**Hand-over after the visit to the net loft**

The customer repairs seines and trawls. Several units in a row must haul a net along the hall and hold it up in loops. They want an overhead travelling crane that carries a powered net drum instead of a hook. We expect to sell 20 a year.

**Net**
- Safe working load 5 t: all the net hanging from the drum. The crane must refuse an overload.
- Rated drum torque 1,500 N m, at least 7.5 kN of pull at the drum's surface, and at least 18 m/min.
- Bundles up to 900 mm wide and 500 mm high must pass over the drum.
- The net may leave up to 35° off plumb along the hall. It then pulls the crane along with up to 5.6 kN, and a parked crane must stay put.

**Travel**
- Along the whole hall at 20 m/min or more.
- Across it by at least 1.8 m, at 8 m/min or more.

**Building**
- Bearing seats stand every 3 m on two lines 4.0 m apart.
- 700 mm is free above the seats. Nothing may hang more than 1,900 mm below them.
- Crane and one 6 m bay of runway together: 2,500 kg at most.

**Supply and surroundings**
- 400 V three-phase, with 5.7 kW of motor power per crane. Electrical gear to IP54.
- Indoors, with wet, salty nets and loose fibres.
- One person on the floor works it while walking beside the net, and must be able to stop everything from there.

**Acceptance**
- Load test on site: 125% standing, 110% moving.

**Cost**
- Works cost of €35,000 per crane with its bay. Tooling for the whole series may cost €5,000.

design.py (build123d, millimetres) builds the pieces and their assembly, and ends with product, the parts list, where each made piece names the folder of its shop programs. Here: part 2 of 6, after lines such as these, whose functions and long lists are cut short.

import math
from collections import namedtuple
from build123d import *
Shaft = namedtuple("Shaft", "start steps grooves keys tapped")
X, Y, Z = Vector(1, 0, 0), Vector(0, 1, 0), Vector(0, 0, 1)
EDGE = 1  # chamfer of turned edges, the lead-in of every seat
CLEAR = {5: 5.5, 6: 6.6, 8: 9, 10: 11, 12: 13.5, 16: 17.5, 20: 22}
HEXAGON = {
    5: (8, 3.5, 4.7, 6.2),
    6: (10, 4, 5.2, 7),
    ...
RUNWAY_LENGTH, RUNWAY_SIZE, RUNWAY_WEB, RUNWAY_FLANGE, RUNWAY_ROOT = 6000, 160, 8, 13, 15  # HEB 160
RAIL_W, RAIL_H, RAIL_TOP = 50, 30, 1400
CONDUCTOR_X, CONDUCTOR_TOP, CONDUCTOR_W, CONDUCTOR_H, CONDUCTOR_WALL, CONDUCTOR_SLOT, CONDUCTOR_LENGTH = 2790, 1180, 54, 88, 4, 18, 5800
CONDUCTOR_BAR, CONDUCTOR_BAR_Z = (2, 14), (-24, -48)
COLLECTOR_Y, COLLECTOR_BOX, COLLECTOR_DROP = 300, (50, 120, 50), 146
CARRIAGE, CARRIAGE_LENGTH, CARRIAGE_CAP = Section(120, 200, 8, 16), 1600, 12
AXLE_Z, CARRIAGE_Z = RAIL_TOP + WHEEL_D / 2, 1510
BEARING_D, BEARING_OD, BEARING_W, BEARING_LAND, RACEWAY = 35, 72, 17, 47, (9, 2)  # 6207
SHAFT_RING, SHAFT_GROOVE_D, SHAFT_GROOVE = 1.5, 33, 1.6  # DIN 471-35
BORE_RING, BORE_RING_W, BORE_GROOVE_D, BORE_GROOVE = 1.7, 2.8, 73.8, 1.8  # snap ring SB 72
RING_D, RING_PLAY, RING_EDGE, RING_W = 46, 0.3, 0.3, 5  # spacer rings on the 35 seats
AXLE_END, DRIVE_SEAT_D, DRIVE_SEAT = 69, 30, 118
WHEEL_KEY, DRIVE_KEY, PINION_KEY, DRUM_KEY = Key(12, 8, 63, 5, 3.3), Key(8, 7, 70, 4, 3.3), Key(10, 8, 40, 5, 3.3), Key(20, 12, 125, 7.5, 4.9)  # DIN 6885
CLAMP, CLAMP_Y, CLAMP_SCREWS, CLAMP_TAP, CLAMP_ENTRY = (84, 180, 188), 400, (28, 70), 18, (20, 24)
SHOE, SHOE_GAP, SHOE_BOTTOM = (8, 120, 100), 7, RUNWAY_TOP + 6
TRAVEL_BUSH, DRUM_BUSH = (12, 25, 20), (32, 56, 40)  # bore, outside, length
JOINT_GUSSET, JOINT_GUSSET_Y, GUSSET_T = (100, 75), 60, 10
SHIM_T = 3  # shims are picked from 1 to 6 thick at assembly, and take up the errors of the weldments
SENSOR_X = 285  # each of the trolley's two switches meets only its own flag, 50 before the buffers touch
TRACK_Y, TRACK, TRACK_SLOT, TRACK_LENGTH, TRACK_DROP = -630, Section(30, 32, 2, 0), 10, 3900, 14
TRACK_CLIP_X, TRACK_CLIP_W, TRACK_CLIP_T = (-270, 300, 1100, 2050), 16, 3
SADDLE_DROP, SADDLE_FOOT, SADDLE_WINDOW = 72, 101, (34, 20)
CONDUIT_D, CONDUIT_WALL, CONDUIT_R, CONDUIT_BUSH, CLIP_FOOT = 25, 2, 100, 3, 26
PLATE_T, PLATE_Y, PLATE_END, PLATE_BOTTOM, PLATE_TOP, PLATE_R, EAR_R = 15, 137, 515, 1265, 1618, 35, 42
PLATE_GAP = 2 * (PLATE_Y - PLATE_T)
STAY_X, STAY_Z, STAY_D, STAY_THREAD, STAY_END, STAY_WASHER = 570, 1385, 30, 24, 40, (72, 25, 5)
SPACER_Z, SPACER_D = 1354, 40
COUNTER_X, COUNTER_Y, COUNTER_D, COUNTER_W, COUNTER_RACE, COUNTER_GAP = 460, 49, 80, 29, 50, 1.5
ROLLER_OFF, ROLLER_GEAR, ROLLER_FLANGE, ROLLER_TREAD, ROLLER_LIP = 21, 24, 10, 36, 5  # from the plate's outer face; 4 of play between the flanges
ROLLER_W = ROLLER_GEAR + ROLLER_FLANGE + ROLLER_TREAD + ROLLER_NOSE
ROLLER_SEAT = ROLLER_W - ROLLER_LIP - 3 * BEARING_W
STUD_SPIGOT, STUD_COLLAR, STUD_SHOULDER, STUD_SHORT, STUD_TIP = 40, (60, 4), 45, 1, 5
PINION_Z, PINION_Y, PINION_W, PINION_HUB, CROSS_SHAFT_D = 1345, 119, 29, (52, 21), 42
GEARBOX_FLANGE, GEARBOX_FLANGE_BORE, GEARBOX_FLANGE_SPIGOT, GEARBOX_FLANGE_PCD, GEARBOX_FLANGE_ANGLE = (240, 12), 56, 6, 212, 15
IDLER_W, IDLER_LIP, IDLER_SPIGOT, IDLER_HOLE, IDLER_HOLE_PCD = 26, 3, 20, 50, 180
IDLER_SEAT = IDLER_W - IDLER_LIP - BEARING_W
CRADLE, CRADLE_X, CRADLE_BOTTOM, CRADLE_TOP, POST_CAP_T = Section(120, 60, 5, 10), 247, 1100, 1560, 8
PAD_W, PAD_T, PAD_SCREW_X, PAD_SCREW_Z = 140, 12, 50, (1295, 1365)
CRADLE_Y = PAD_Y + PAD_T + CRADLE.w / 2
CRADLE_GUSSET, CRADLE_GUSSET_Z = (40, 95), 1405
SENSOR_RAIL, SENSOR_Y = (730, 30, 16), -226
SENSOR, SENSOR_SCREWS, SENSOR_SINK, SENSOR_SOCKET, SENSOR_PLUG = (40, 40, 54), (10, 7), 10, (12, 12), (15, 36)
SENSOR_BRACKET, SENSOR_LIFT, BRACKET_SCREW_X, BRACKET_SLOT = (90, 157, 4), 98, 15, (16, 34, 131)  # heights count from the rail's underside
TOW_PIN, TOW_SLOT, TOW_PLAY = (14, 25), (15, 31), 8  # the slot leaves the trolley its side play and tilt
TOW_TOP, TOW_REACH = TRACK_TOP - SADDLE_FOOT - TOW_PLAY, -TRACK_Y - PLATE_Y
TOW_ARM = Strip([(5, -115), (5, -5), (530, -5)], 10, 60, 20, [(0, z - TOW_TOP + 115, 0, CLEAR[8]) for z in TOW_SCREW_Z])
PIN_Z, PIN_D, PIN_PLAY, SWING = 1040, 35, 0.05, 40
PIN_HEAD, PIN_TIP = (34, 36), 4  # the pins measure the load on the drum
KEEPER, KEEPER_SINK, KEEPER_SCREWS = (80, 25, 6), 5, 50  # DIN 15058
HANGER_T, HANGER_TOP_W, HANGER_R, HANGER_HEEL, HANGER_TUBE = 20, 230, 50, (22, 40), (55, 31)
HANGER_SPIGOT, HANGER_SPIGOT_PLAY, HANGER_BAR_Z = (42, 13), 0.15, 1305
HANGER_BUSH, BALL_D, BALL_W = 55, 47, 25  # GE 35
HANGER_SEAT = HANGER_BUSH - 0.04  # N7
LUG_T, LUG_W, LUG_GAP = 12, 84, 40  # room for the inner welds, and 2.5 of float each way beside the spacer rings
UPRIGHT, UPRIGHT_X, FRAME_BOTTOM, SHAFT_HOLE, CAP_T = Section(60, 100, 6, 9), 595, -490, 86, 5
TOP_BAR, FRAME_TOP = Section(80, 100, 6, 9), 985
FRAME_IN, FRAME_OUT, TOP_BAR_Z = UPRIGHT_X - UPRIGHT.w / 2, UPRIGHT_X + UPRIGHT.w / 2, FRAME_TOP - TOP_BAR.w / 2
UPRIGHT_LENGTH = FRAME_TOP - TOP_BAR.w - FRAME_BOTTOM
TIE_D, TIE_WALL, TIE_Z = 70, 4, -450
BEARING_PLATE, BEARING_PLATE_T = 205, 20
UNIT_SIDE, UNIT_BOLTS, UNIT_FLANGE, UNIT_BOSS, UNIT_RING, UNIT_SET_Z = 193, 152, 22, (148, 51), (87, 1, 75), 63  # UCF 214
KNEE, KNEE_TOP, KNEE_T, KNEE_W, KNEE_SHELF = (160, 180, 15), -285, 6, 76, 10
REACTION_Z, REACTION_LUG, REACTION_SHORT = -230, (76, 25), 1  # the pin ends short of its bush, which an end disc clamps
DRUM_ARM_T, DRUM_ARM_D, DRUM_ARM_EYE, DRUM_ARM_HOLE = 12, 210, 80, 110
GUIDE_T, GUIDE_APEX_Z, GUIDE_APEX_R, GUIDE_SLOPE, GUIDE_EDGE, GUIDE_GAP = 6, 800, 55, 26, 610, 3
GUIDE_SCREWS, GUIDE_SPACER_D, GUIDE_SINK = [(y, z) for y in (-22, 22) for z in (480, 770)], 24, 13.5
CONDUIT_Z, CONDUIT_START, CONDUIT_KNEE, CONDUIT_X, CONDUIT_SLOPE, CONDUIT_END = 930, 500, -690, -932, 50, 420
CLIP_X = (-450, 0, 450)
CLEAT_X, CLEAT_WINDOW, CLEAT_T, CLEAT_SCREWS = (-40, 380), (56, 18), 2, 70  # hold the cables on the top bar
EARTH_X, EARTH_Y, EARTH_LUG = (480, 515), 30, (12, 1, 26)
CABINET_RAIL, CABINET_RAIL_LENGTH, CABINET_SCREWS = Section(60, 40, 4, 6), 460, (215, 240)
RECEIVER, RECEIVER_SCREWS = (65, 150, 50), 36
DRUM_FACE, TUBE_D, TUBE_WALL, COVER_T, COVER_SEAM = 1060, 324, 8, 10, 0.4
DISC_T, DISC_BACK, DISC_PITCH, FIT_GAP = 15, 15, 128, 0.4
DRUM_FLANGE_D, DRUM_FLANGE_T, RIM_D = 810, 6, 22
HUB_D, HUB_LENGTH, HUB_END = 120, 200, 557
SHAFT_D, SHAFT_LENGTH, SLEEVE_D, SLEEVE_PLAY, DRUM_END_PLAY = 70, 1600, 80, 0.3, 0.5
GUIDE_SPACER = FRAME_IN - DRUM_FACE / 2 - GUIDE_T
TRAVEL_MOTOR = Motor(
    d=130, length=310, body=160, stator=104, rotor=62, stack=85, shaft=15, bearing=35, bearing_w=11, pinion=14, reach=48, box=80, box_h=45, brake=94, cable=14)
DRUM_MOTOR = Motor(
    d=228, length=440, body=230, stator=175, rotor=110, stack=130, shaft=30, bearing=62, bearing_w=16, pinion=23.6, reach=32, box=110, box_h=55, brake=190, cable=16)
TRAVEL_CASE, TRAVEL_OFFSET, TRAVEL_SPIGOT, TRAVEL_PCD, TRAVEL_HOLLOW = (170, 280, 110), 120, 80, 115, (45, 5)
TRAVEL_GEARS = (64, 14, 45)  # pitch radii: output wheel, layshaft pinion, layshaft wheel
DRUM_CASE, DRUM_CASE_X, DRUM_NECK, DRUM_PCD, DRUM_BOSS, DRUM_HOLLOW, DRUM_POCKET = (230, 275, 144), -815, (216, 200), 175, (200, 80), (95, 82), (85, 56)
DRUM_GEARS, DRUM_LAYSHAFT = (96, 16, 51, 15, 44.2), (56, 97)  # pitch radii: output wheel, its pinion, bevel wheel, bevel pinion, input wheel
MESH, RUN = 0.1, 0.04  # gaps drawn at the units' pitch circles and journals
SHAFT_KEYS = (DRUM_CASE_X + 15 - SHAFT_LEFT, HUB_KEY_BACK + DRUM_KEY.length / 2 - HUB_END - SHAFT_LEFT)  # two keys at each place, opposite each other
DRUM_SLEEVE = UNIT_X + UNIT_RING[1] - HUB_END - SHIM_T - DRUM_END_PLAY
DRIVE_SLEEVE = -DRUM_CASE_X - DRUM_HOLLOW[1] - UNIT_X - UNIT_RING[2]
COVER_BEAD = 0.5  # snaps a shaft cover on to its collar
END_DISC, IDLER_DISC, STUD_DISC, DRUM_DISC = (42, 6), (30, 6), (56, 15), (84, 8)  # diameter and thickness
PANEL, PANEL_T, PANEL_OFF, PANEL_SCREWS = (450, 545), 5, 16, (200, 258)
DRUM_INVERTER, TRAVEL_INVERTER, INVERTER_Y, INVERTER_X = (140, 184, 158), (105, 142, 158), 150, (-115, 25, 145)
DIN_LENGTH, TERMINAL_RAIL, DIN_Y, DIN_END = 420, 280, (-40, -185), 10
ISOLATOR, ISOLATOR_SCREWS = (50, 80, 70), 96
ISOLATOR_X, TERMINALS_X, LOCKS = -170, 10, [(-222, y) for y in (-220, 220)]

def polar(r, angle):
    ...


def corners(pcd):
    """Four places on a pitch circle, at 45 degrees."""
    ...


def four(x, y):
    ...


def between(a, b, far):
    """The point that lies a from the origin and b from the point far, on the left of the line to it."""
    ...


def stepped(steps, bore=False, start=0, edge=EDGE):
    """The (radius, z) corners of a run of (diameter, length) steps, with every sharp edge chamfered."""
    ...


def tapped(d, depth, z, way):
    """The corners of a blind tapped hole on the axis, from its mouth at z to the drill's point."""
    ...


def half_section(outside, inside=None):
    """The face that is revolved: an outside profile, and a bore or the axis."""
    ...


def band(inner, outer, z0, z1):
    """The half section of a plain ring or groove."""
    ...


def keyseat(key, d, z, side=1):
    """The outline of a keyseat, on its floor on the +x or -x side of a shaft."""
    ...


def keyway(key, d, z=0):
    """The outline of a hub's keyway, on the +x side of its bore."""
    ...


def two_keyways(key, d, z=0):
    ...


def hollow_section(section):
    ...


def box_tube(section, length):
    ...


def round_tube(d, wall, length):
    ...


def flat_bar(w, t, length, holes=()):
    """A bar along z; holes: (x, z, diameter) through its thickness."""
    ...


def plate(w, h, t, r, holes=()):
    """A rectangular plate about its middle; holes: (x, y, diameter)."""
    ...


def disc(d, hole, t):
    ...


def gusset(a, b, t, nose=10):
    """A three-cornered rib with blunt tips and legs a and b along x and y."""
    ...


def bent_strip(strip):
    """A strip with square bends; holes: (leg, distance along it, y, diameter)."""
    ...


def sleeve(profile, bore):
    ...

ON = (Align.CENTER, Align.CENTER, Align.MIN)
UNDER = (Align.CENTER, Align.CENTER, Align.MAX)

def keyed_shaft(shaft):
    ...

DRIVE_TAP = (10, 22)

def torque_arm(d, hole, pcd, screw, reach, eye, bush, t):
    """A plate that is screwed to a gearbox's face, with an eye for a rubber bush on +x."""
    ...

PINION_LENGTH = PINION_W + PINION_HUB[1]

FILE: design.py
# The pinion shaft counts from the trolley's middle, toward the gearbox
PINION_SHOULDER, PINION_KEY_AT = PINION_Y - PINION_LENGTH, PINION_Y - PINION_LENGTH / 2
PINION_BEARING, GEARBOX_SHOULDER = PINION_Y + RING_W, PLATE_Y + GEARBOX_FLANGE[1] - TRAVEL_HOLLOW[1]
PINION_TAIL = PINION_BEARING + BEARING_W + STUD_TIP
PINION_SHAFT = Shaft(
    -PINION_TAIL,
    [(BEARING_D, PINION_TAIL - PINION_SHOULDER), (CROSS_SHAFT_D, 2 * PINION_SHOULDER), (BEARING_D, GEARBOX_SHOULDER - PINION_SHOULDER), (DRIVE_SEAT_D, DRIVE_SEAT)],
    (-PINION_BEARING - BEARING_W - SHAFT_GROOVE, PINION_Y),
    [*[(PINION_KEY, BEARING_D, s * PINION_KEY_AT) for s in (-1, 1)], (DRIVE_KEY, DRIVE_SEAT_D, GEARBOX_SHOULDER + DRIVE_SEAT / 2)], True)


def make_pinion_shaft():
    return keyed_shaft(PINION_SHAFT)


# Studs count from the plate's outer face
STUD_RING, IDLER_RING = ROLLER_OFF + ROLLER_W - ROLLER_LIP, ROLLER_OFF + IDLER_W - IDLER_LIP
STUD_TAP, IDLER_TAP = (16, 36), (10, 26)
STUD_OUTSIDE = stepped(
    [
        (STUD_SPIGOT - 0.03, PLATE_T - STUD_SHORT), STUD_COLLAR, (STUD_SHOULDER, ROLLER_OFF + ROLLER_SEAT - PLATE_T - STUD_COLLAR[1]),
        (BEARING_D, 3 * BEARING_W + STUD_TIP)],
    start=STUD_SHORT)
IDLER_STUD_OUTSIDE = stepped(
    [(IDLER_SPIGOT - 0.03, PLATE_T - STUD_SHORT), (STUD_SHOULDER, ROLLER_OFF + IDLER_SEAT - PLATE_T), (BEARING_D, BEARING_W + STUD_TIP)], start=STUD_SHORT)


def stud(outside, tap, ring):
    with BuildPart() as part:
        revolve(half_section(outside, [*tapped(*tap, STUD_SHORT, 1), (0, ring + STUD_TIP)]), Axis.Z)
        revolve(band(SHAFT_GROOVE_D, BEARING_D + 2, ring, ring + SHAFT_GROOVE), Axis.Z, mode=Mode.SUBTRACT)
    return part.part


def make_wheel_stud():
    return stud(STUD_OUTSIDE, STUD_TAP, STUD_RING)


def make_idler_stud():
    return stud(IDLER_STUD_OUTSIDE, IDLER_TAP, IDLER_RING)


def make_idler_disc():
    return disc(IDLER_DISC[0], CLEAR[10], IDLER_DISC[1])


def make_stud_disc():
    return disc(STUD_DISC[0], CLEAR[16], STUD_DISC[1])


STAY_BODY, STAY_RELIEF = 2 * PLATE_Y - 8, (19.5, 6)
STAY_LENGTH = 2 * (PLATE_Y + STAY_END)
STAY_OUTSIDE = stepped(
    [(STAY_THREAD, (STAY_LENGTH - STAY_BODY) / 2), (STAY_D, STAY_BODY), (STAY_THREAD, (STAY_LENGTH - STAY_BODY) / 2)], start=-STAY_LENGTH / 2)
STAY_GROOVES = (-STAY_BODY / 2 - STAY_RELIEF[1], STAY_BODY / 2)


def make_stay_bolt():
    with BuildPart() as bolt:
        revolve(half_section(STAY_OUTSIDE), Axis.Z)
        for z in STAY_GROOVES:
            revolve(band(STAY_RELIEF[0], STAY_THREAD + 2, z, z + STAY_RELIEF[1]), Axis.Z, mode=Mode.SUBTRACT)
    return bolt.part


SPACER_OUTSIDE, SPACER_TAP = stepped([(SPACER_D, PLATE_GAP)]), (16, 26)


def make_spacer_bar():
    return sleeve(SPACER_OUTSIDE, [*tapped(*SPACER_TAP, 0, 1), *tapped(*SPACER_TAP, PLATE_GAP, -1)[::-1]])


def make_hanger_bar():
    return make_spacer_bar()


COUNTER_JOURNAL = (BEARING_D, PLATE_GAP / 2 - COUNTER_Y)
COUNTER_OUTSIDE = stepped([COUNTER_JOURNAL, (STUD_SHOULDER, 2 * COUNTER_Y), COUNTER_JOURNAL], start=-PLATE_GAP / 2)
COUNTER_RING = COUNTER_Y + COUNTER_W
COUNTER_GROOVES = (-COUNTER_RING - SHAFT_GROOVE, COUNTER_RING)


def make_counter_axle():
    with BuildPart() as axle:
        revolve(half_section(COUNTER_OUTSIDE, [*tapped(*SPACER_TAP, -PLATE_GAP / 2, 1), *tapped(*SPACER_TAP, PLATE_GAP / 2, -1)[::-1]]), Axis.Z)
        for z in COUNTER_GROOVES:
            revolve(band(SHAFT_GROOVE_D, BEARING_D + 2, z, z + SHAFT_GROOVE), Axis.Z, mode=Mode.SUBTRACT)
    return axle.part


HANGER_END = (HANGER_SPIGOT[0] - HANGER_SPIGOT_PLAY, HANGER_SPIGOT[1])
HANGER_TUBE_OUTSIDE = stepped([HANGER_END, (HANGER_TUBE[0], PLATE_GAP), HANGER_END], start=-HANGER_END[1])


def make_hanger_tube():
    return sleeve(HANGER_TUBE_OUTSIDE, [(HANGER_TUBE[1] / 2, z) for z in (-HANGER_END[1], PLATE_GAP + HANGER_END[1])])


def make_hanger_plate():
    """About the swing pin. Its two heels lie flat on the frame's top bar at the ends of the swing."""
    drop, top = PIN_Z - FRAME_TOP, STAY_Z - HANGER_TUBE[0] / 2 - PIN_Z
    heel = [polar(math.hypot(drop, s), SWING + math.degrees(math.atan2(s, drop)) - 90) for s in HANGER_HEEL]
    root = polar(HANGER_R, SWING + 10 - 90)
    with BuildPart() as hanger:
        with BuildSketch():
            with BuildLine():
                half = [root, *heel, (HANGER_TOP_W / 2, top - 30), (HANGER_TOP_W / 2, top)]
                Polyline(*half, *[(-x, y) for x, y in half[::-1]])
                ThreePointArc((-root[0], root[1]), (0, -HANGER_R), root)
            make_face()
            Circle(HANGER_SEAT / 2, mode=Mode.SUBTRACT)
        extrude(amount=HANGER_T)
    return hanger.part


CRADLE_POST = CRADLE_TOP - CRADLE_BOTTOM - CRADLE.w / 2


def mitred_tube(length, both):
    """A cradle member whose start, or both of whose ends, are sawn at 45 degrees; the long side is +x."""
    run = CRADLE.w
    with BuildPart() as tube:
        extrude(hollow_section(CRADLE).moved(Pos(0, 0, -run)), length + (2 * run if both else run))
        split(bisect_by=Plane((0, 0, 0), z_dir=(1, 0, 1)))
        if both:
            split(bisect_by=Plane((0, 0, length), z_dir=(1, 0, -1)))
    return tube.part


def make_cradle_post():
    return mitred_tube(CRADLE_POST, False)


def make_cradle_beam():
    return mitred_tube(2 * CRADLE_Y, True)


def make_cradle_tie():
    return box_tube(CRADLE, 2 * CRADLE_X - CRADLE.h)


PAD_H = CRADLE_TOP - PLATE_BOTTOM
PAD_HOLES = [(k * PAD_SCREW_X, z - PLATE_BOTTOM - PAD_H / 2, CLEAR[12]) for k in (-1, 1) for z in PAD_SCREW_Z]


def make_cradle_pad():
    return plate(PAD_W, PAD_H, PAD_T, 8, PAD_HOLES)


def make_cradle_shim():
    return plate(PAD_W, PAD_H, SHIM_T, 8, PAD_HOLES)


def make_cradle_gusset():
    return gusset(*CRADLE_GUSSET, GUSSET_T, 6)


POST_CAP_TAP = (-SENSOR_Y - CRADLE_Y, 0)


def make_post_cap():
    return plate(CRADLE.w, CRADLE.h, POST_CAP_T, CRADLE.r, [(*POST_CAP_TAP, 6)])


SENSOR_RAIL_HOLES = [(0, SENSOR_RAIL[0] / 2 + s * CRADLE_X, CLEAR[6]) for s in (-1, 1)]
SENSOR_RAIL_TAPS = [SENSOR_RAIL[0] / 2 + k * SENSOR_X + s * BRACKET_SCREW_X for k in (-1, 1) for s in (-1, 1)]


def make_sensor_rail():
    with BuildPart() as rail:
        add(flat_bar(SENSOR_RAIL[1], SENSOR_RAIL[2], SENSOR_RAIL[0], SENSOR_RAIL_HOLES))
        with Locations(*[Plane((0, 0, z), z_dir=X) for z in SENSOR_RAIL_TAPS]):
            Hole(3)
    return rail.part


BRACKET_FOOT_HOLES = [(s * BRACKET_SCREW_X, SENSOR_RAIL[2] / 2) for s in (-1, 1)]
BRACKET_SWITCH_HOLES = [(s * SENSOR_SCREWS[0], SENSOR_LIFT + SENSOR_SCREWS[1]) for s in (-1, 1)]


def make_sensor_bracket():
    """About the middle of its lower edge. The slot shows the switch's lamp."""
    w, h, t = SENSOR_BRACKET
    with BuildPart() as bracket:
        with BuildSketch():
            RectangleRounded(w, h, 6, align=(Align.CENTER, Align.MIN))
            for places, d in ((BRACKET_FOOT_HOLES, CLEAR[6]), (BRACKET_SWITCH_HOLES, CLEAR[5])):
                with Locations(*places):
                    Circle(d / 2, mode=Mode.SUBTRACT)
            with Locations((0, BRACKET_SLOT[2])):
                SlotOverall(BRACKET_SLOT[1], BRACKET_SLOT[0], rotation=90, mode=Mode.SUBTRACT)
        extrude(amount=t)
    return bracket.part


def make_tow_arm():
    with BuildPart() as arm:
        add(bent_strip(TOW_ARM))
        with BuildSketch():
            with Locations((TOW_REACH, 0)):
                SlotOverall(TOW_SLOT[1], TOW_SLOT[0])
        extrude(amount=-TOW_ARM.t, mode=Mode.SUBTRACT)
    return arm.part


# Frame

UPRIGHT_TAPS = [(y, z - FRAME_BOTTOM) for y, z in GUIDE_SCREWS]


def make_upright():
    """Its +x wall faces the drum."""
    with BuildPart() as upright:
        extrude(hollow_section(UPRIGHT), UPRIGHT_LENGTH)
        with Locations(Plane((0, 0, -FRAME_BOTTOM), z_dir=X)):
            Hole(SHAFT_HOLE / 2)
        with Locations(*[Plane((UPRIGHT.w / 2, y, z), z_dir=X) for y, z in UPRIGHT_TAPS]):
            Hole(3, UPRIGHT.wall + 1)
    return upright.part


def make_upright_cap():
    return plate(UPRIGHT.w, UPRIGHT.h, CAP_T, UPRIGHT.r)


TOP_BAR_TAPS = [(CONDUIT_Z + CLIP_FOOT - TOP_BAR_Z, -1, FRAME_OUT - x) for x in CLIP_X] + [(0, 1, FRAME_OUT + s * RECEIVER_SCREWS / 2) for s in (-1, 1)]
TOP_FACE_TAPS = [(s * CLEAT_SCREWS / 2, FRAME_OUT - x) for x in CLEAT_X for s in (-1, 1)] + [(EARTH_Y, FRAME_OUT - x) for x in EARTH_X]


def make_top_bar():
    with BuildPart() as bar:
        extrude(hollow_section(TOP_BAR), 2 * FRAME_OUT)
        with Locations(
            *[Plane((x, side * TOP_BAR.h / 2, z), z_dir=Y * side) for x, side, z in TOP_BAR_TAPS],
            *[Plane((TOP_BAR.w / 2, y, z), z_dir=X) for y, z in TOP_FACE_TAPS]):
            Hole(3, TOP_BAR.wall + 1)
    return bar.part


def make_top_bar_cap():
    return plate(TOP_BAR.w, TOP_BAR.h, CAP_T, TOP_BAR.r)


def make_bottom_tie():
    return round_tube(TIE_D, TIE_WALL, 2 * FRAME_IN)


def lug(w, drop, hole, t):
    """A round-topped lug about its hole."""
    with BuildPart() as part:
        with BuildSketch():
            Circle(w / 2)
            Rectangle(w, drop, align=(Align.CENTER, Align.MAX))
            Circle(hole / 2, mode=Mode.SUBTRACT)
        extrude(amount=t)
    return part.part


KEEPER_DROP = PIN_D / 2 - KEEPER_SINK + KEEPER[1] / 2
KEEPER_HOLES = [(s * KEEPER_SCREWS / 2, -KEEPER_DROP) for s in (-1, 1)]


def make_frame_lug():
    with BuildPart() as part:
        add(lug(LUG_W, PIN_Z - FRAME_TOP, PIN_D, LUG_T))
        chamfer(part.edges().filter_by(GeomType.CIRCLE).group_by(Axis.Z)[-1].sort_by(SortBy.RADIUS)[0], EDGE)
        with Locations(*KEEPER_HOLES):
            Hole(5)
    return part.part


def make_reaction_lug():
    return lug(REACTION_LUG[0], REACTION_Z - KNEE_TOP - KNEE_SHELF, DRUM_BUSH[0], REACTION_LUG[1])


REACTION_PIN_OUTSIDE = stepped([(DRUM_BUSH[0] - 0.05, REACTION_LUG[1] + DRUM_BUSH[2] - REACTION_SHORT)])


def make_reaction_pin():
    """Its tapped end is at z = 0; the other is welded into the reaction lug."""
    return sleeve(REACTION_PIN_OUTSIDE, [*tapped(*DRIVE_TAP, 0, 1), (0, REACTION_PIN_OUTSIDE[-1][1])])


UNIT_HOLES = four(UNIT_BOLTS / 2, UNIT_BOLTS / 2)


def make_bearing_plate():
    return plate(BEARING_PLATE, BEARING_PLATE, BEARING_PLATE_T, 20, [(0, 0, SHAFT_HOLE + 4), *[(*p, 16) for p in UNIT_HOLES]])


KNEE_SLOPE = math.hypot(KNEE[0] - KNEE[2], KNEE[1] - KNEE[2])


def make_knee_cheek():
    return gusset(KNEE[0], KNEE[1], KNEE_T, KNEE[2])


def make_knee_shelf():
    return plate(KNEE[0] + 6, KNEE_W + 14, KNEE_SHELF, 0)


def make_knee_sole():
    return plate(KNEE_SLOPE, KNEE_W, KNEE_T, 0)


CABINET_RAIL_HOLES = [CABINET_RAIL_LENGTH / 2 + s * CABINET_SCREWS[0] for s in (-1, 1)]


def make_cabinet_rail():
    with BuildPart() as rail:
        extrude(hollow_section(CABINET_RAIL), CABINET_RAIL_LENGTH)
        with Locations(*[Plane((CABINET_RAIL.w / 2, 0, z), z_dir=X) for z in CABINET_RAIL_HOLES]):
            Hole(CLEAR[8] / 2, CABINET_RAIL.wall + 1)
    return rail.part


def guide_flank(r, run):
    """The point of the net guide's right flank that lies run below the apex's arc of radius r."""
    out, down = polar(r, GUIDE_SLOPE), polar(run, GUIDE_SLOPE - 90)
    return out[0] + down[0], GUIDE_APEX_Z + out[1] + down[1]


def make_net_guide():
    """About the drum's axis. Its lower edge follows the flange's rim."""
    r = GUIDE_APEX_R - RIM_D / 2
    top, tip = guide_flank(r, 0), guide_flank(r, GUIDE_EDGE)
    with BuildPart() as guide:
        with BuildSketch():
            with BuildLine():
                ThreePointArc(top, (0, GUIDE_APEX_Z + r), (-top[0], top[1]))
                Polyline((-top[0], top[1]), (-tip[0], tip[1]), (0, 0), tip, top)
            make_face()
            Circle(DRUM_FLANGE_D / 2 + GUIDE_GAP, mode=Mode.SUBTRACT)
        extrude(amount=GUIDE_T)
        with Locations(*[(*p, GUIDE_T) for p in GUIDE_SCREWS]):
            CounterSinkHole(CLEAR[6] / 2, GUIDE_SINK / 2, counter_sink_angle=90)
    return guide.part


def make_guide_edge():
    top, tip = guide_flank(GUIDE_APEX_R, 0), guide_flank(GUIDE_APEX_R, GUIDE_EDGE)
    with BuildPart() as edge:
        with BuildLine() as path:
            Line(tip, top)
            ThreePointArc(top, (0, GUIDE_APEX_Z + GUIDE_APEX_R), (-top[0], top[1]))
            Line((-top[0], top[1]), (-tip[0], tip[1]))
        with BuildSketch(Plane((*tip, 0), z_dir=Vector(*top) - Vector(*tip))):
            Circle(RIM_D / 2)
        sweep(path=path.wire())
    return edge.part


GUIDE_SPACER_OUTSIDE, GUIDE_SPACER_BORE = stepped([(GUIDE_SPACER_D, GUIDE_SPACER)]), [(CLEAR[6] / 2, 0), (CLEAR[6] / 2, GUIDE_SPACER)]


def make_guide_spacer():
    return sleeve(GUIDE_SPACER_OUTSIDE, GUIDE_SPACER_BORE)


CONDUIT_PATH = [
    (CONDUIT_START, CONDUIT_Z), (CONDUIT_KNEE, CONDUIT_Z), (CONDUIT_X, CONDUIT_Z - (CONDUIT_KNEE - CONDUIT_X) * math.tan(math.radians(CONDUIT_SLOPE))),
    (CONDUIT_X, CONDUIT_END)]


def make_motor_conduit():
    with BuildPart() as conduit:
        with BuildLine() as path:
            FilletPolyline(*CONDUIT_PATH, radius=CONDUIT_R)
        with BuildSketch(Plane((*CONDUIT_PATH[0], 0), z_dir=-X)):
            Circle(CONDUIT_D / 2)
            Circle(CONDUIT_D / 2 - CONDUIT_WALL, mode=Mode.SUBTRACT)
        sweep(path=path.wire())
    return conduit.part


def make_drum_torque_arm():
    return torque_arm(DRUM_ARM_D, DRUM_ARM_HOLE, DRUM_PCD, 12, -REACTION_Z, DRUM_ARM_EYE, DRUM_BUSH[1], DRUM_ARM_T)


INVERTERS = list(zip(INVERTER_X, (DRUM_INVERTER, TRAVEL_INVERTER, TRAVEL_INVERTER)))
INVERTER_SCREWS = [(x, INVERTER_Y + s * (size[1] / 2 + 8)) for x, size in INVERTERS for s in (-1, 1)]
DIN_RAIL_SCREWS = [(x + s * (length / 2 - DIN_END), y) for x, length, y in zip((0, TERMINALS_X), (DIN_LENGTH, TERMINAL_RAIL), DIN_Y) for s in (-1, 1)]
ISOLATOR_HOLES = [(ISOLATOR_X, DIN_Y[1] + s * ISOLATOR_SCREWS / 2) for s in (-1, 1)]
PANEL_TAPS = INVERTER_SCREWS + ISOLATOR_HOLES + DIN_RAIL_SCREWS


def make_mounting_plate():
    return plate(*PANEL, PANEL_T, 8, [(*p, CLEAR[8]) for p in four(*PANEL_SCREWS)] + [(*p, 5) for p in PANEL_TAPS])


# Drum


def make_drum_tube():
    return round_tube(TUBE_D, TUBE_WALL, DRUM_FACE)


def make_drum_cover():
    """Rubber sheet wrapped round the tube, with one seam."""
    with BuildPart() as cover:
        revolve(band(TUBE_D, TUBE_D + 2 * COVER_T, 0, DRUM_FACE), Axis.Z, 360 - COVER_SEAM)
    return cover.part


def make_drum_disc():
    return disc(TUBE_D - 2 * TUBE_WALL - FIT_GAP, HUB_D + FIT_GAP, DISC_T)


def make_drum_flange():
    return disc(DRUM_FLANGE_D - 2 * RIM_D, HUB_D + FIT_GAP, DRUM_FLANGE_T)


def make_flange_rim():
    """Rolled to a hoop and butt-welded."""
    with BuildPart() as rim:
        Torus((DRUM_FLANGE_D - RIM_D) / 2, RIM_D / 2)
    return rim.part


HUB_OUTSIDE, HUB_BORE = stepped([(HUB_D, HUB_LENGTH)]), stepped([(SHAFT_D, HUB_LENGTH)], bore=True)


def make_drum_hub():
    with BuildPart() as hub:
        revolve(half_section(HUB_OUTSIDE, HUB_BORE), Axis.Z)
        extrude(two_keyways(DRUM_KEY, SHAFT_D), HUB_LENGTH, mode=Mode.SUBTRACT)
    return hub.part


SHAFT_EDGE, SHAFT_TAP = 0.4, (20, 34)
SHAFT_OUTSIDE = [(SHAFT_D / 2 - SHAFT_EDGE, 0), (SHAFT_D / 2, SHAFT_EDGE), (SHAFT_D / 2, SHAFT_LENGTH - SHAFT_EDGE), (SHAFT_D / 2 - SHAFT_EDGE, SHAFT_LENGTH)]


def make_drum_shaft():
    with BuildPart() as shaft:
        revolve(half_section(SHAFT_OUTSIDE, [*tapped(*SHAFT_TAP, 0, 1), (0, SHAFT_LENGTH)]), Axis.Z)
        for z in SHAFT_KEYS:
            for side in (-1, 1):
                extrude(keyseat(DRUM_KEY, SHAFT_D, z, side), DRUM_KEY.h, mode=Mode.SUBTRACT)
    return shaft.part


def sleeve_profiles(length):
    return stepped([(SLEEVE_D, length)]), stepped([(SHAFT_D + SLEEVE_PLAY, length)], bore=True)


def make_drum_sleeve():
    return sleeve(*sleeve_profiles(DRUM_SLEEVE))


def make_drive_sleeve():
    return sleeve(*sleeve_profiles(DRIVE_SLEEVE))


def make_drum_shim():
    return disc(SLEEVE_D + 4, SHAFT_D + 2 * SLEEVE_PLAY, SHIM_T)


def make_drum_end_disc():
    return disc(DRUM_DISC[0], CLEAR[20], DRUM_DISC[1])


# Bought: fasteners and machine elements


def shank(d, length):
    tip = min(0.6, 0.12 * d)
    return half_section([(d / 2 - tip, -length), (d / 2, tip - length), (d / 2, 0)])


def hexagon(flats, height):
    with BuildPart() as part:
        with BuildSketch():
            RegularPolygon(flats / 2, 6, major_radius=False)
        extrude(amount=height)
        over, c = flats * 0.58, flats * 0.062
        revolve(half_section([(flats / 2, 0), (over, c), (over, height - c), (flats / 2, height)]), Axis.Z, mode=Mode.INTERSECT)
    return part.part


def make_hex_bolt(d, length):
    with BuildPart() as bolt:
        add(hexagon(*HEXAGON[d][:2]))
        revolve(shank(d, length), Axis.Z)
    return bolt.part


def socket(flats, z):
    with BuildSketch(Plane.XY.offset(z)) as sketch:
        RegularPolygon(flats / 2, 6, major_radius=False)
    return sketch.sketch


def make_cap_screw(d, length):
    head, key = {5: (8.5, 4), 6: (10, 5), 8: (13, 6), 10: (16, 8)}[d]
    with BuildPart() as screw:
        revolve(half_section([(head / 2, 0), (head / 2, 0.9 * d), (head / 2 - 0.085 * d, d)]), Axis.Z)
        revolve(shank(d, length), Axis.Z)
        extrude(socket(key, d), -0.55 * d, mode=Mode.SUBTRACT)
    return screw.part


def make_sunk_screw(d, length):
    with BuildPart() as screw:
        revolve(half_section([(d / 2, -0.62 * d), (1.12 * d, 0)]), Axis.Z)
        revolve(shank(d, length), Axis.Z)
        extrude(socket({6: 4, 8: 5, 16: 10}[d], 0), -0.44 * d, mode=Mode.SUBTRACT)
    return screw.part


def make_set_screw(d, length):
    with BuildPart() as screw:
        revolve(shank(d, length), Axis.Z)
        extrude(socket(d / 2, 0), -0.39 * d, mode=Mode.SUBTRACT)
    return screw.part


def make_lock_nut(d):
    flats, _, height, over = HEXAGON[d]
    with BuildPart() as nut:
        add(hexagon(flats, height))
        revolve(half_section([(0.47 * flats, height), (0.47 * flats, over - min(2.4, (over - height) * 0.9)), (0.4 * flats, over)]), Axis.Z)
        Hole(d / 2)
    return nut.part


def make_key(key):
    """Along z, standing on x = 0."""
    with BuildPart() as part:
        with BuildSketch(Plane((0, 0, 0), x_dir=Z, z_dir=X)):
            SlotOverall(key.length, key.w)
        extrude(amount=key.h)
    return part.part


def make_retaining_ring(inner, outer, t, lug_d):
    with BuildPart() as ring:
        with BuildSketch():
            Circle(outer / 2)
            Circle(inner / 2, mode=Mode.SUBTRACT)
            with Locations(*[polar(lug_d / 2, s * math.degrees(10 / lug_d)) for s in (-1, 1)]):
                Circle(3)
                Circle(1.2, mode=Mode.SUBTRACT)
            Rectangle(outer, 3, align=(Align.MIN, Align.CENTER), mode=Mode.SUBTRACT)
        extrude(amount=t)
    return ring.part


def make_snap_ring():
    with BuildPart() as ring:
        revolve(band(BORE_GROOVE_D - 2 * BORE_RING_W, BORE_GROOVE_D, 0, BORE_RING), Axis.Z, 345)
    return ring.part


def make_hanger_ball():
    """The inner ring of a spherical plain bearing, about its middle."""
    with BuildPart() as ball:
        Sphere(BALL_D / 2)
        Box(BALL_D, BALL_D, BALL_W, mode=Mode.INTERSECT)
        Hole(PIN_D / 2)
    return ball.part


def make_hanger_bush():
    with BuildPart() as bush:
        revolve(half_section(stepped([(HANGER_BUSH, HANGER_T)], start=-HANGER_T / 2)), Axis.Z)
        Sphere((BALL_D + RUN) / 2, mode=Mode.SUBTRACT)
    return bush.part


PIN_GRIP = LUG_GAP + 2 * LUG_T


def make_swing_pin():
    """A load measuring pin, from the outer face of the lug on its keeper's side; its amplifier and socket are on +z."""
    d, length = PIN_HEAD
    with BuildPart() as pin:
        revolve(half_section(stepped([(PIN_D - PIN_PLAY, PIN_TIP + PIN_GRIP + 2 * KEEPER[2]), (d, length), SENSOR_SOCKET], start=-PIN_GRIP - PIN_TIP)), Axis.Z)
        with BuildSketch():
            with Locations((0, -KEEPER_DROP)):
                Rectangle(*KEEPER[:2])
        extrude(amount=KEEPER[2] + 0.2, mode=Mode.SUBTRACT)
    return pin.part


def make_pin_keeper():
    return plate(*KEEPER, 0, [(x, 0, CLEAR[10]) for x, _ in KEEPER_HOLES])


def make_rail_clamp():
    """Hangs from z = 0, with the rail along y; its springs, magnet and levers are inside."""
    w, length, h = CLAMP
    t, shoe_length, shoe_h = SHOE
    roof = SHOE_BOTTOM + shoe_h - (CARRIAGE_Z + CARRIAGE.h / 2 - CARRIAGE.wall)
    with BuildPart() as clamp:
        with BuildSketch():
            RectangleRounded(w, length, 10)
        extrude(amount=-h)
        Cylinder(CLAMP_ENTRY[0] / 2, CLAMP_ENTRY[1], align=ON)
        with Locations(*four(*CLAMP_SCREWS)):
            Hole(5, CLAMP_TAP)
        for s in (-1, 1):  # the shoes' guides
            with Locations((s * (RAIL_W + SHOE_GAP + t) / 2, 0, roof + RUN)):
                Box(SHOE_GAP + t, shoe_length + 2 * RUN, h, align=UNDER, mode=Mode.SUBTRACT)
                Box(SHOE_GAP + t, shoe_length + 20 + 2 * RUN, 20 + 2 * RUN, align=UNDER, mode=Mode.SUBTRACT)
    return clamp.part


def make_clamp_shoe():
    """Stands on z = 0; its head slides in the clamp."""
    t, length, h = SHOE
    with BuildPart() as shoe:
        Box(t, length, h, align=ON)
        with Locations((0, 0, h)):
            Box(t, length + 20, 20, align=UNDER)
    return shoe.part


def raceway(d):
    """The groove in which a 6207's balls run, drawn with straight flanks"""
    w, depth = RACEWAY
    return [(d / 2 - sunk, BEARING_W / 2 + z) for sunk, z in ((0, -w / 2), (depth, depth - w / 2), (depth, w / 2 - depth), (0, w / 2))]


def make_bearing_inner():
    return sleeve([(BEARING_LAND / 2, 0), *raceway(BEARING_LAND), (BEARING_LAND / 2, BEARING_W)], stepped([(BEARING_D, BEARING_W)], bore=True))


def rolling_ring(bore, d, w, balls=()):
    """An outer ring with its rolling elements and recessed seals."""
    land = d / 2 - (d - bore) / 5
    return sleeve(stepped([(d, w)]), [(land, 0), (land, 1), (bore / 2, 1), *balls, (bore / 2, w - 1), (land, w - 1), (land, w)])


def make_counter_roller():
    """The outer ring with its rollers; its crown and the inner ring's ribs are left out"""
    return sleeve(stepped([(COUNTER_D, COUNTER_W - 1)], start=0.5), [(COUNTER_RACE / 2 + RUN / 2, 0.5), (COUNTER_RACE / 2 + RUN / 2, COUNTER_W - 0.5)])


def make_counter_race():
    return sleeve([(COUNTER_RACE / 2, 0), (COUNTER_RACE / 2, COUNTER_W)], stepped([(BEARING_D, COUNTER_W)], bore=True))


def make_shaft_seal(shaft, d, w):
    """A radial lip seal, drawn as it is before fitting: its jacket is over size, and its lip under."""
    jacket, lip = d / 2 + 0.3, shaft / 2 - 1.3
    return sleeve([(d / 2, 0), (jacket, 1), (jacket, w - 1), (d / 2, w)], [(shaft / 2 + 2, 0), (lip, 2), (lip, 4), (shaft / 2 + 1, 6), (shaft / 2 + 1, w)])


def make_unit_housing():
    with BuildPart() as housing:
        with BuildSketch():
            RectangleRounded(UNIT_SIDE, UNIT_SIDE, 16)
            with Locations(*UNIT_HOLES):
                Circle(9.5, mode=Mode.SUBTRACT)
        extrude(amount=UNIT_FLANGE)
        d, height = UNIT_BOSS
        revolve(half_section([(d / 2 + 8, UNIT_FLANGE), (d / 2, UNIT_FLANGE + 8), (d / 2 - 1, height - 4), (d / 2 - 5, height)]), Axis.Z)
        Hole((UNIT_RING[0] + RUN) / 2)
        for z0, z1 in ((0, 14), (height - 5, height)):
            revolve(band(UNIT_RING[0], 118, z0, z1), Axis.Z, mode=Mode.SUBTRACT)
        with Locations(Plane((d / 2 - 4, 0, 34), z_dir=X)):
            Cylinder(4, 16, align=ON)  # grease nipple
    return housing.part


def make_unit_ring():
    d, z0, z1 = UNIT_RING
    with BuildPart() as ring:
        revolve(half_section([(d / 2, z0), (d / 2, z1)], stepped([(SHAFT_D, z1 - z0)], bore=True, start=z0)), Axis.Z)
        with Locations(*[Plane((*polar(d / 2, a), UNIT_SET_Z), z_dir=(*polar(1, a), 0)) for a in (120, 240)]):
            Hole(5, 12)
    return ring.part


def make_buffer(d, length, stud_d):
    with BuildPart() as buffer:
        revolve(half_section([(d / 2, 0), (d / 2, length / 4), (0.42 * d, length)]), Axis.Z)
        fillet(buffer.edges().group_by(Axis.Z)[-1], d / 10)
        revolve(shank(stud_d, stud_d), Axis.Z)
    return buffer.part


def make_rubber_bush(bore, d, length):
    return sleeve(stepped([(d, length)], start=-length / 2), [(bore / 2 + 0.1, -length / 2), (bore / 2 + 0.1, length / 2)])


def cover_bead(d, z):
    """The bead inside a shaft cover's rim, and the groove that takes it."""
    return half_section([(d / 2 + 1, z + 1), (d / 2 + 1, z + 3.2)], [(d / 2, z + 1), (d / 2 - COVER_BEAD, z + 2.4), (d / 2 - COVER_BEAD, z + 3.2)])


def make_cup(d, height, wall):
    with BuildPart() as cup:
        Cylinder(d / 2 + wall, height, align=ON)
        fillet(cup.edges().group_by(Axis.Z)[-1], wall + 2)
        Cylinder(d / 2, height - wall, align=ON, mode=Mode.SUBTRACT)
        revolve(cover_bead(d, 0), Axis.Z)
    return cup.part


# Bought: brake motors, along z from their flange, with the terminal box on +y


def motor_gland(m):
    """Where the cable enters the terminal box."""
    return Vector(m.box / 2 + 20, m.stator / 2 + 3 + m.box_h / 2, 20 + m.box / 2)


def brake_entry(m):
    """A second, small entry, opposite the first."""
    return Vector(-m.box / 2 - 8, motor_gland(m).Y, motor_gland(m).Z)


def terminal_seat(m):
    return Plane((0, m.stator / 2 + 7, 20 + m.box / 2), x_dir=X, z_dir=Y)


def make_terminal_lid(m):
    """With the heads of its four captive screws."""
    seat = terminal_seat(m).offset(m.box_h - 8)
    with BuildPart() as lid:
        with BuildSketch(seat):
            RectangleRounded(m.box, m.box, 10)
        extrude(amount=8)
        with Locations(seat.offset(8)), Locations(*four(m.box / 2 - 9, m.box / 2 - 9)):
            Cylinder(4, 3, align=ON)
    return lid.part

def make_motor_housing(m):
    shell, shield = m.stator / 2 + 7, m.bearing_w + 4
    with BuildPart() as housing:
        revolve(half_section([(m.d / 2 - 4, 0), (m.d / 2 - 4, 12), (shell, 12), (shell, m.body)]), Axis.Z)
        with BuildSketch(Plane.XY.offset(18)):
            with PolarLocations(m.d / 2 - 8, 28):
                Rectangle(m.d / 6, m.d / 60)
            Circle(m.d / 2 - 2, mode=Mode.INTERSECT)
        extrude(amount=m.body - 18)
        seat = terminal_seat(m)
        with BuildSketch(seat.offset(-m.d / 8)):
            RectangleRounded(m.box - 4, m.box - 4, 8)
        extrude(amount=m.d / 8 + m.box_h - 8)
        with BuildSketch(seat):
            RectangleRounded(m.box - 12, m.box - 12, 16)
        extrude(amount=m.box_h, mode=Mode.SUBTRACT)
        with BuildSketch(seat):
            Rectangle(m.box / 2, m.box / 3)
        extrude(amount=10)  # terminal board
        with Locations(seat.offset(10)), GridLocations(m.box / 6, m.box / 6, 3, 2):
            Cylinder(2, 10, align=ON)
        with Locations(Plane(motor_gland(m), z_dir=X)):
            Cylinder(m.cable / 2 + 6, 24, align=UNDER)
            Hole(m.cable / 2 + 0.3, 30)
        with Locations(Plane(brake_entry(m), z_dir=-X)):
            Cylinder(8, 12, align=UNDER)
            Hole(3.8, 10)
        revolve(band(0, m.stator, shield, m.body - shield), Axis.Z, mode=Mode.SUBTRACT)
        revolve(band(0, m.bearing, 2, m.body - 2), Axis.Z, mode=Mode.SUBTRACT)
        Hole(m.shaft / 2 + 2)
    return housing.part


def make_stator(m):
    z0, z1, head = (m.body - m.stack) / 2, (m.body + m.stack) / 2, m.stack / 5
    with BuildPart() as stator:
        revolve(band(m.rotor, m.stator, z0, z1), Axis.Z)
        revolve(band(m.rotor + 8, m.stator - 16, z0 - head, z1 + head), Axis.Z)
    return stator.part


def make_rotor(m):
    """Shaft with its pinion, cage, brake disc and fan."""
    tail, fan = m.length - m.body, m.body + 0.48 * (m.length - m.body)
    with BuildPart() as rotor:
        revolve(band(0, m.pinion - MESH, -m.reach, 0), Axis.Z)
        revolve(band(0, m.shaft, 0, fan + tail / 6), Axis.Z)
        revolve(band(0, 10, fan, m.length - 20), Axis.Z)
        revolve(band(0, m.rotor - 0.8, (m.body - m.stack) / 2, (m.body + m.stack) / 2), Axis.Z)
        revolve(band(0, 0.76 * m.brake, m.body + 0.3, m.body + 10), Axis.Z)
        revolve(band(0, 0.7 * m.d, fan, fan + 3), Axis.Z)
        with BuildSketch(Plane.XY.offset(fan)):
            with PolarLocations(0.25 * m.d, 7):
                Rectangle(0.3 * m.d, 3)
        extrude(amount=tail / 6)
    return rotor.part


def make_brake(m):
    """Magnet body and sprung armature plate."""
    height = 0.4 * (m.length - m.body)
    with BuildPart() as brake:
        revolve(band(m.shaft + 6, m.brake, m.body, m.body + height), Axis.Z)
        revolve(band(0, 0.76 * m.brake + 4, m.body, m.body + 10.3), Axis.Z, mode=Mode.SUBTRACT)
        revolve(band(0.92 * m.brake, m.d, m.body + 18, m.body + 19), Axis.Z, mode=Mode.SUBTRACT)
    return brake.part


def make_encoder(m):
    return sleeve(stepped([(50, 38)], start=m.length - 40), [(5 + RUN, m.length - 40), (5 + RUN, m.length - 2)])


def make_fan_cowl(m):
    with BuildPart() as cowl:
        revolve(band(0, m.d, m.body - 25, m.length), Axis.Z)
        fillet(cowl.edges().group_by(Axis.Z)[-1], m.d / 10)
        offset(amount=-2, openings=cowl.faces().sort_by(Axis.Z)[0])
        with BuildSketch(Plane.XY.offset(m.length)):
            with PolarLocations(0.15 * m.d + 20, 16):
                SlotOverall(0.4 * m.d - 36, m.d / 22)
        extrude(amount=-3, mode=Mode.SUBTRACT)
    return cowl.part


# Bought: the travel gearbox, about its output, from its mounting face, with the motor on +y

TRAVEL_LAYSHAFT = between(TRAVEL_GEARS[0] + TRAVEL_GEARS[1], TRAVEL_GEARS[2] + TRAVEL_MOTOR.pinion / 2, (0, TRAVEL_OFFSET))
TRAVEL_BEARING, TRAVEL_COLLAR = (75, 16, (4, 90)), (80, 6)


def make_travel_case():
    w, h, depth = TRAVEL_CASE
    with BuildPart() as case:
        with BuildSketch():
            with Locations((0, (h - w) / 2)):
                RectangleRounded(w, h, 45)
        extrude(amount=depth)
        fillet(case.edges().group_by(Axis.Z)[-1], 8)
        with BuildSketch(Plane.XY.offset(12)):
            with Locations((0, (h - w) / 2)):
                RectangleRounded(w - 14, h - 14, 38)
        extrude(amount=depth - 24, mode=Mode.SUBTRACT)
        with BuildSketch(Plane.XY.offset(15)):
            with Locations(*[(0, y) for y in (-30, 55, 140)]):
                RectangleRounded(w + 12, 10, 3)
            Rectangle(w - 4, 2 * h, mode=Mode.SUBTRACT)
        extrude(amount=depth - 30)  # ribs
        for d, z0, z1 in ((TRAVEL_SPIGOT - RUN, -4, 1), (92, 1, 24), (92, depth - 24, depth - 1), (TRAVEL_COLLAR[0], depth - 1, depth + TRAVEL_COLLAR[1])):
            revolve(band(0, d, z0, z1), Axis.Z)
        revolve(cover_bead(TRAVEL_COLLAR[0], depth), Axis.Z, mode=Mode.SUBTRACT)
        with Locations(*corners(TRAVEL_PCD)):
            Cylinder(9, 24, align=ON)
            Cylinder(4, 19, align=ON, mode=Mode.SUBTRACT)
        revolve(band(0, TRAVEL_BEARING[0], TRAVEL_BEARING[2][0], depth - TRAVEL_BEARING[2][0]), Axis.Z, mode=Mode.SUBTRACT)
        Hole(TRAVEL_HOLLOW[0] / 2 + 0.5)
        with Locations((*TRAVEL_LAYSHAFT, 4)):
            Cylinder(7 + RUN, depth - 8, align=ON, mode=Mode.SUBTRACT)
        with Locations((0, TRAVEL_OFFSET, depth)):
            Hole(TRAVEL_MOTOR.pinion / 2 + 3, 13)
    return case.part


def make_travel_output():
    d, past = TRAVEL_HOLLOW
    with BuildPart() as shaft:
        revolve(
            half_section(
                stepped([(d, 31), (2 * TRAVEL_GEARS[0] - MESH, 30), (d, TRAVEL_CASE[2] + 2 * past - 61)], start=-past),
                stepped([(DRIVE_SEAT_D, TRAVEL_CASE[2] + 2 * past)], True, -past)),
            Axis.Z)
        extrude(keyway(DRIVE_KEY, DRIVE_SEAT_D, -past), TRAVEL_CASE[2] + 2 * past, mode=Mode.SUBTRACT)
    return shaft.part


def make_travel_layshaft():
    return sleeve(stepped([(14, 21), (2 * TRAVEL_GEARS[1] - MESH, 36.8), (2 * TRAVEL_GEARS[2] - MESH, 22), (14, 21.8)], start=4.2), None)


# Bought: the drum's helical-bevel gearbox, about the middle of its output, with the motor on +y

DRUM_BEARING, DRUM_SEAL, DRUM_COLLAR = (145, 29, 38), 12, (155, 85)


def make_drum_case():
    w, h, depth = DRUM_CASE
    neck, top = DRUM_NECK
    upright = Plane((0, 0, 0), x_dir=X, z_dir=Y)
    with BuildPart() as case:
        with BuildSketch():
            with Locations((0, (h - w) / 2)):
                RectangleRounded(w, h, 30)
        extrude(amount=depth / 2, both=True)
        fillet(case.edges().group_by(Axis.Z)[-1] + case.edges().group_by(Axis.Z)[0], 8)
        revolve(upright * half_section([(depth / 2 - 4, top - 70), (neck / 2, top - 40), (neck / 2, top)]), Axis.Y)
        with BuildSketch():
            with Locations((0, (h - w) / 2)):
                RectangleRounded(w - 14, h - 14, 23)
        extrude(amount=depth / 2 - 7, both=True, mode=Mode.SUBTRACT)
        revolve(upright * band(0, neck - 12, top - 34, top - 6), Axis.Y, mode=Mode.SUBTRACT)
        for s in (-1, 1):
            revolve(band(0, DRUM_BOSS[0], *sorted((s * 56, s * DRUM_BOSS[1]))), Axis.Z)
            revolve(band(0, DRUM_BEARING[0] + 14, *sorted((s * DRUM_BEARING[2], s * 56))), Axis.Z)
            with Locations(*[(s * (w / 2 + 2), y, 0) for y in (-70, 0, 70)]):
                Box(8, 14, depth - 24)  # ribs
        revolve(band(0, DRUM_COLLAR[0], DRUM_BOSS[1], DRUM_COLLAR[1]), Axis.Z)
        revolve(cover_bead(DRUM_COLLAR[0], DRUM_BOSS[1]), Axis.Z, mode=Mode.SUBTRACT)
        Hole(DRUM_BEARING[0] / 2)
        with Locations(*[(*p, -DRUM_BOSS[1]) for p in corners(DRUM_PCD)]):
            Cylinder(6, 21, align=ON, mode=Mode.SUBTRACT)
        with Locations(DRUM_LAYSHAFT):
            Cylinder(12 + RUN, depth - 4, mode=Mode.SUBTRACT)
        with Locations(upright * Pos(DRUM_LAYSHAFT[0], 0, top - 40)):
            Cylinder(12 + RUN, 20, mode=Mode.SUBTRACT)
        with Locations(upright * Pos(0, 0, top)):
            Hole(DRUM_MOTOR.pinion / 2 + 4, 7)
        for y in (-40, 105):
            with BuildSketch(Plane((w / 2, y, 0), z_dir=X)):
                RegularPolygon(11, 6)
            extrude(amount=8)  # drain plug and breather
    return case.part


def make_drum_output():
    d, half = DRUM_HOLLOW
    with BuildPart() as shaft:
        revolve(
            half_section(
                stepped([(d, half - 36), (2 * DRUM_GEARS[0] - MESH, 36), (d, half)], start=-half),
                stepped([(SHAFT_D, half + DRUM_POCKET[1]), (DRUM_POCKET[0], half - DRUM_POCKET[1])], True, -half)),
            Axis.Z)
        extrude(two_keyways(DRUM_KEY, SHAFT_D, -half), half + DRUM_POCKET[1], mode=Mode.SUBTRACT)
    return shaft.part


def make_drum_layshaft():
    _, pinion, wheel, bevel, _ = DRUM_GEARS
    end, r = DRUM_CASE[2] / 2 - 2.2, pinion - MESH
    return sleeve(
        [
            (12, -end), (12, -36), (r, -36), (r, 0), (12, 0), (12, 0.65 * bevel + MESH), (0.65 * wheel, 0.65 * bevel + MESH), (wheel, bevel + MESH),
            (wheel, 28), (12, 28), (12, end)],
        None)


def make_bevel_shaft():
    """From the point where its axis crosses the layshaft's."""
    _, _, wheel, bevel, big = DRUM_GEARS
    return sleeve([(0.65 * bevel - MESH, 0.65 * wheel), (bevel - MESH, wheel), (12, wheel + 2), (12, 71), (big - MESH, 71), (big - MESH, 93)], None)


# Bought: runway, conductor line and festoon


def make_runway_beam():
    with BuildPart() as beam:
        with BuildSketch():
            Rectangle(RUNWAY_SIZE, RUNWAY_SIZE)
            with Locations(*[(s * (RUNWAY_SIZE + RUNWAY_WEB) / 2, 0) for s in (-1, 1)]):
                RectangleRounded(RUNWAY_SIZE, RUNWAY_SIZE - 2 * RUNWAY_FLANGE, RUNWAY_ROOT, mode=Mode.SUBTRACT)
        extrude(amount=RUNWAY_LENGTH / 2, both=True)
    return beam.part


HUNG = (Align.CENTER, Align.MAX)


def slotted_track(w, h, wall, slot, length):
    """A C section along z that hangs from y = 0, open below."""
    with BuildPart() as track:
        with BuildSketch():
            RectangleRounded(w, h, wall + 1, align=HUNG)
            with Locations((0, -wall)):
                Rectangle(w - 2 * wall, h - 2 * wall, align=HUNG, mode=Mode.SUBTRACT)
                Rectangle(slot, h, align=HUNG, mode=Mode.SUBTRACT)
        extrude(amount=length / 2, both=True)
    return track.part


def make_track_clamp(w, h, slot, rise):
    """Grips a C section from above; tapped M8."""
    with BuildPart() as clamp:
        with BuildSketch():
            with Locations((0, rise)):
                Rectangle(w + 6, h + rise + 3, align=HUNG)
            Rectangle(w, h, align=HUNG, mode=Mode.SUBTRACT)
            Rectangle(slot + 10, 2 * h, align=HUNG, mode=Mode.SUBTRACT)
        extrude(amount=15, both=True)
        with Locations(Plane((0, rise, 0), z_dir=Y)):
            Hole(4, rise)
    return clamp.part


def make_track_clip():
    w, h, _, _ = TRACK
    with BuildPart() as clip:
        with BuildSketch():
            with Locations((0, TRACK_CLIP_T)):
                RectangleRounded(w + 2 * TRACK_CLIP_T, h + 2 * TRACK_CLIP_T, TRACK_CLIP_T, align=HUNG)
            Rectangle(w, h, align=HUNG, mode=Mode.SUBTRACT)
            Rectangle(TRACK_SLOT + 10, 2 * h, align=HUNG, mode=Mode.SUBTRACT)
        extrude(amount=TRACK_CLIP_W / 2, both=True)
    return clip.part


def make_conductor_box(length, gland):
    """Closes an end of the conductor line; the feed box takes the supply cable."""
    with BuildPart() as box:
        with BuildSketch():
            with Locations((0, 4)):
                RectangleRounded(CONDUCTOR_W + 8, CONDUCTOR_H + 8, 8, align=HUNG)
        extrude(amount=length)
        if gland:
            with Locations((0, -CONDUCTOR_H / 2, length)):
                Cylinder(16, 28, align=ON)
    return box.part


def make_collector():
    """Runs on the conductor housing's lips, and under its roof; four brushes press on its bars."""
    inside, floor = CONDUCTOR_W - 2 * CONDUCTOR_WALL, CONDUCTOR_WALL - CONDUCTOR_H
    w, length, h = COLLECTOR_BOX
    with BuildPart() as collector:
        with Locations((0, -48, 0)):
            Box(28, 66, 200)
        with Locations((0, floor, 0)):
            Box(CONDUCTOR_SLOT - 4, 30, 80)
        with Locations((0, h / 2 - COLLECTOR_DROP, 0)):
            Box(w, h, length)
        with Locations(*[(0, y, 0) for y in CONDUCTOR_BAR_Z]):
            Box(inside - 2 * CONDUCTOR_BAR[0], 10, 40)
        with Locations(*[Plane((0, floor + 12, z), z_dir=X) for z in (-75, 75)]):
            Cylinder(12, inside - 1)
        with Locations(*[Plane((0, -CONDUCTOR_WALL - 12.5, z), z_dir=X) for z in (-75, 75)]):
            Cylinder(12, 32)
        with Locations(Plane((0, -COLLECTOR_DROP, 0), z_dir=-Y)):
            Hole(4, 15)
    return collector.part


def make_carrier():
    """Runs in the C-track on four rollers; its saddle clamps two round cables."""
    floor, roller = TRACK.wall - TRACK.h, TRACK.h / 2 - TRACK.wall - 0.3
    with BuildPart() as carrier:
        with Locations((0, floor - 4, 0)):
            Box(TRACK_SLOT - 2, 44, 70)
        with Locations(*[Plane((0, floor + roller, z), z_dir=X) for z in (-22, 22)]):
            Cylinder(roller, TRACK.w - 2 * TRACK.wall - 0.6)
        with BuildSketch(Plane.YZ):
            Polygon((-48, -32), (-48, 32), (-58, 32), (-SADDLE_FOOT, 12), (-SADDLE_FOOT, -12), (-58, -32), align=None)
        extrude(amount=SADDLE_WINDOW[0] / 2 + 5, both=True)
        with BuildSketch():
            with Locations((0, -SADDLE_DROP)):
                RectangleRounded(*SADDLE_WINDOW, 6)
        extrude(amount=40, both=True, mode=Mode.SUBTRACT)
        with Locations(Plane((0, -SADDLE_FOOT, 0), z_dir=-Y)):
            Hole(4, 15)
    return carrier.part


def make_conduit_clip():
    """A half saddle on y = 0, round a conduit along z, with its foot on +x."""
    r = CONDUIT_D / 2
    with BuildPart() as clip:
        with BuildSketch():
            with Locations((0, r)):
                Circle(r + 3)
            Rectangle(CLIP_FOOT + 8, 6, align=Align.MIN)
            with Locations((0, r)):
                Circle(r, mode=Mode.SUBTRACT)
            Rectangle(4 * r, r, align=HUNG, mode=Mode.SUBTRACT)
            Rectangle(2 * r, r, align=(Align.CENTER, Align.MIN), mode=Mode.SUBTRACT)
            Rectangle(2 * r, r, align=(Align.MAX, Align.MIN), mode=Mode.SUBTRACT)
        extrude(amount=10, both=True)
        with Locations(Plane((CLIP_FOOT, 0, 0), z_dir=Y)):
            Hole(CLEAR[6] / 2)
    return clip.part


def make_conduit_bush():
    """Lines a conduit's end, so that the cable meets no cut edge; two barbs hold it."""
    r = CONDUIT_D / 2 - CONDUIT_WALL
    return sleeve(
        [(r - 0.6, -15), (r, -12), (r, -9), (r - 0.5, -9), (r, -6), (r, -3), (r - 0.5, -3), (r - 0.5, 0), (CONDUIT_D / 2, 0), (CONDUIT_D / 2, CONDUIT_BUSH)],
        [(r - 1.5, -15), (r - 1.5, CONDUIT_BUSH - 2), (r + 0.5, CONDUIT_BUSH)])
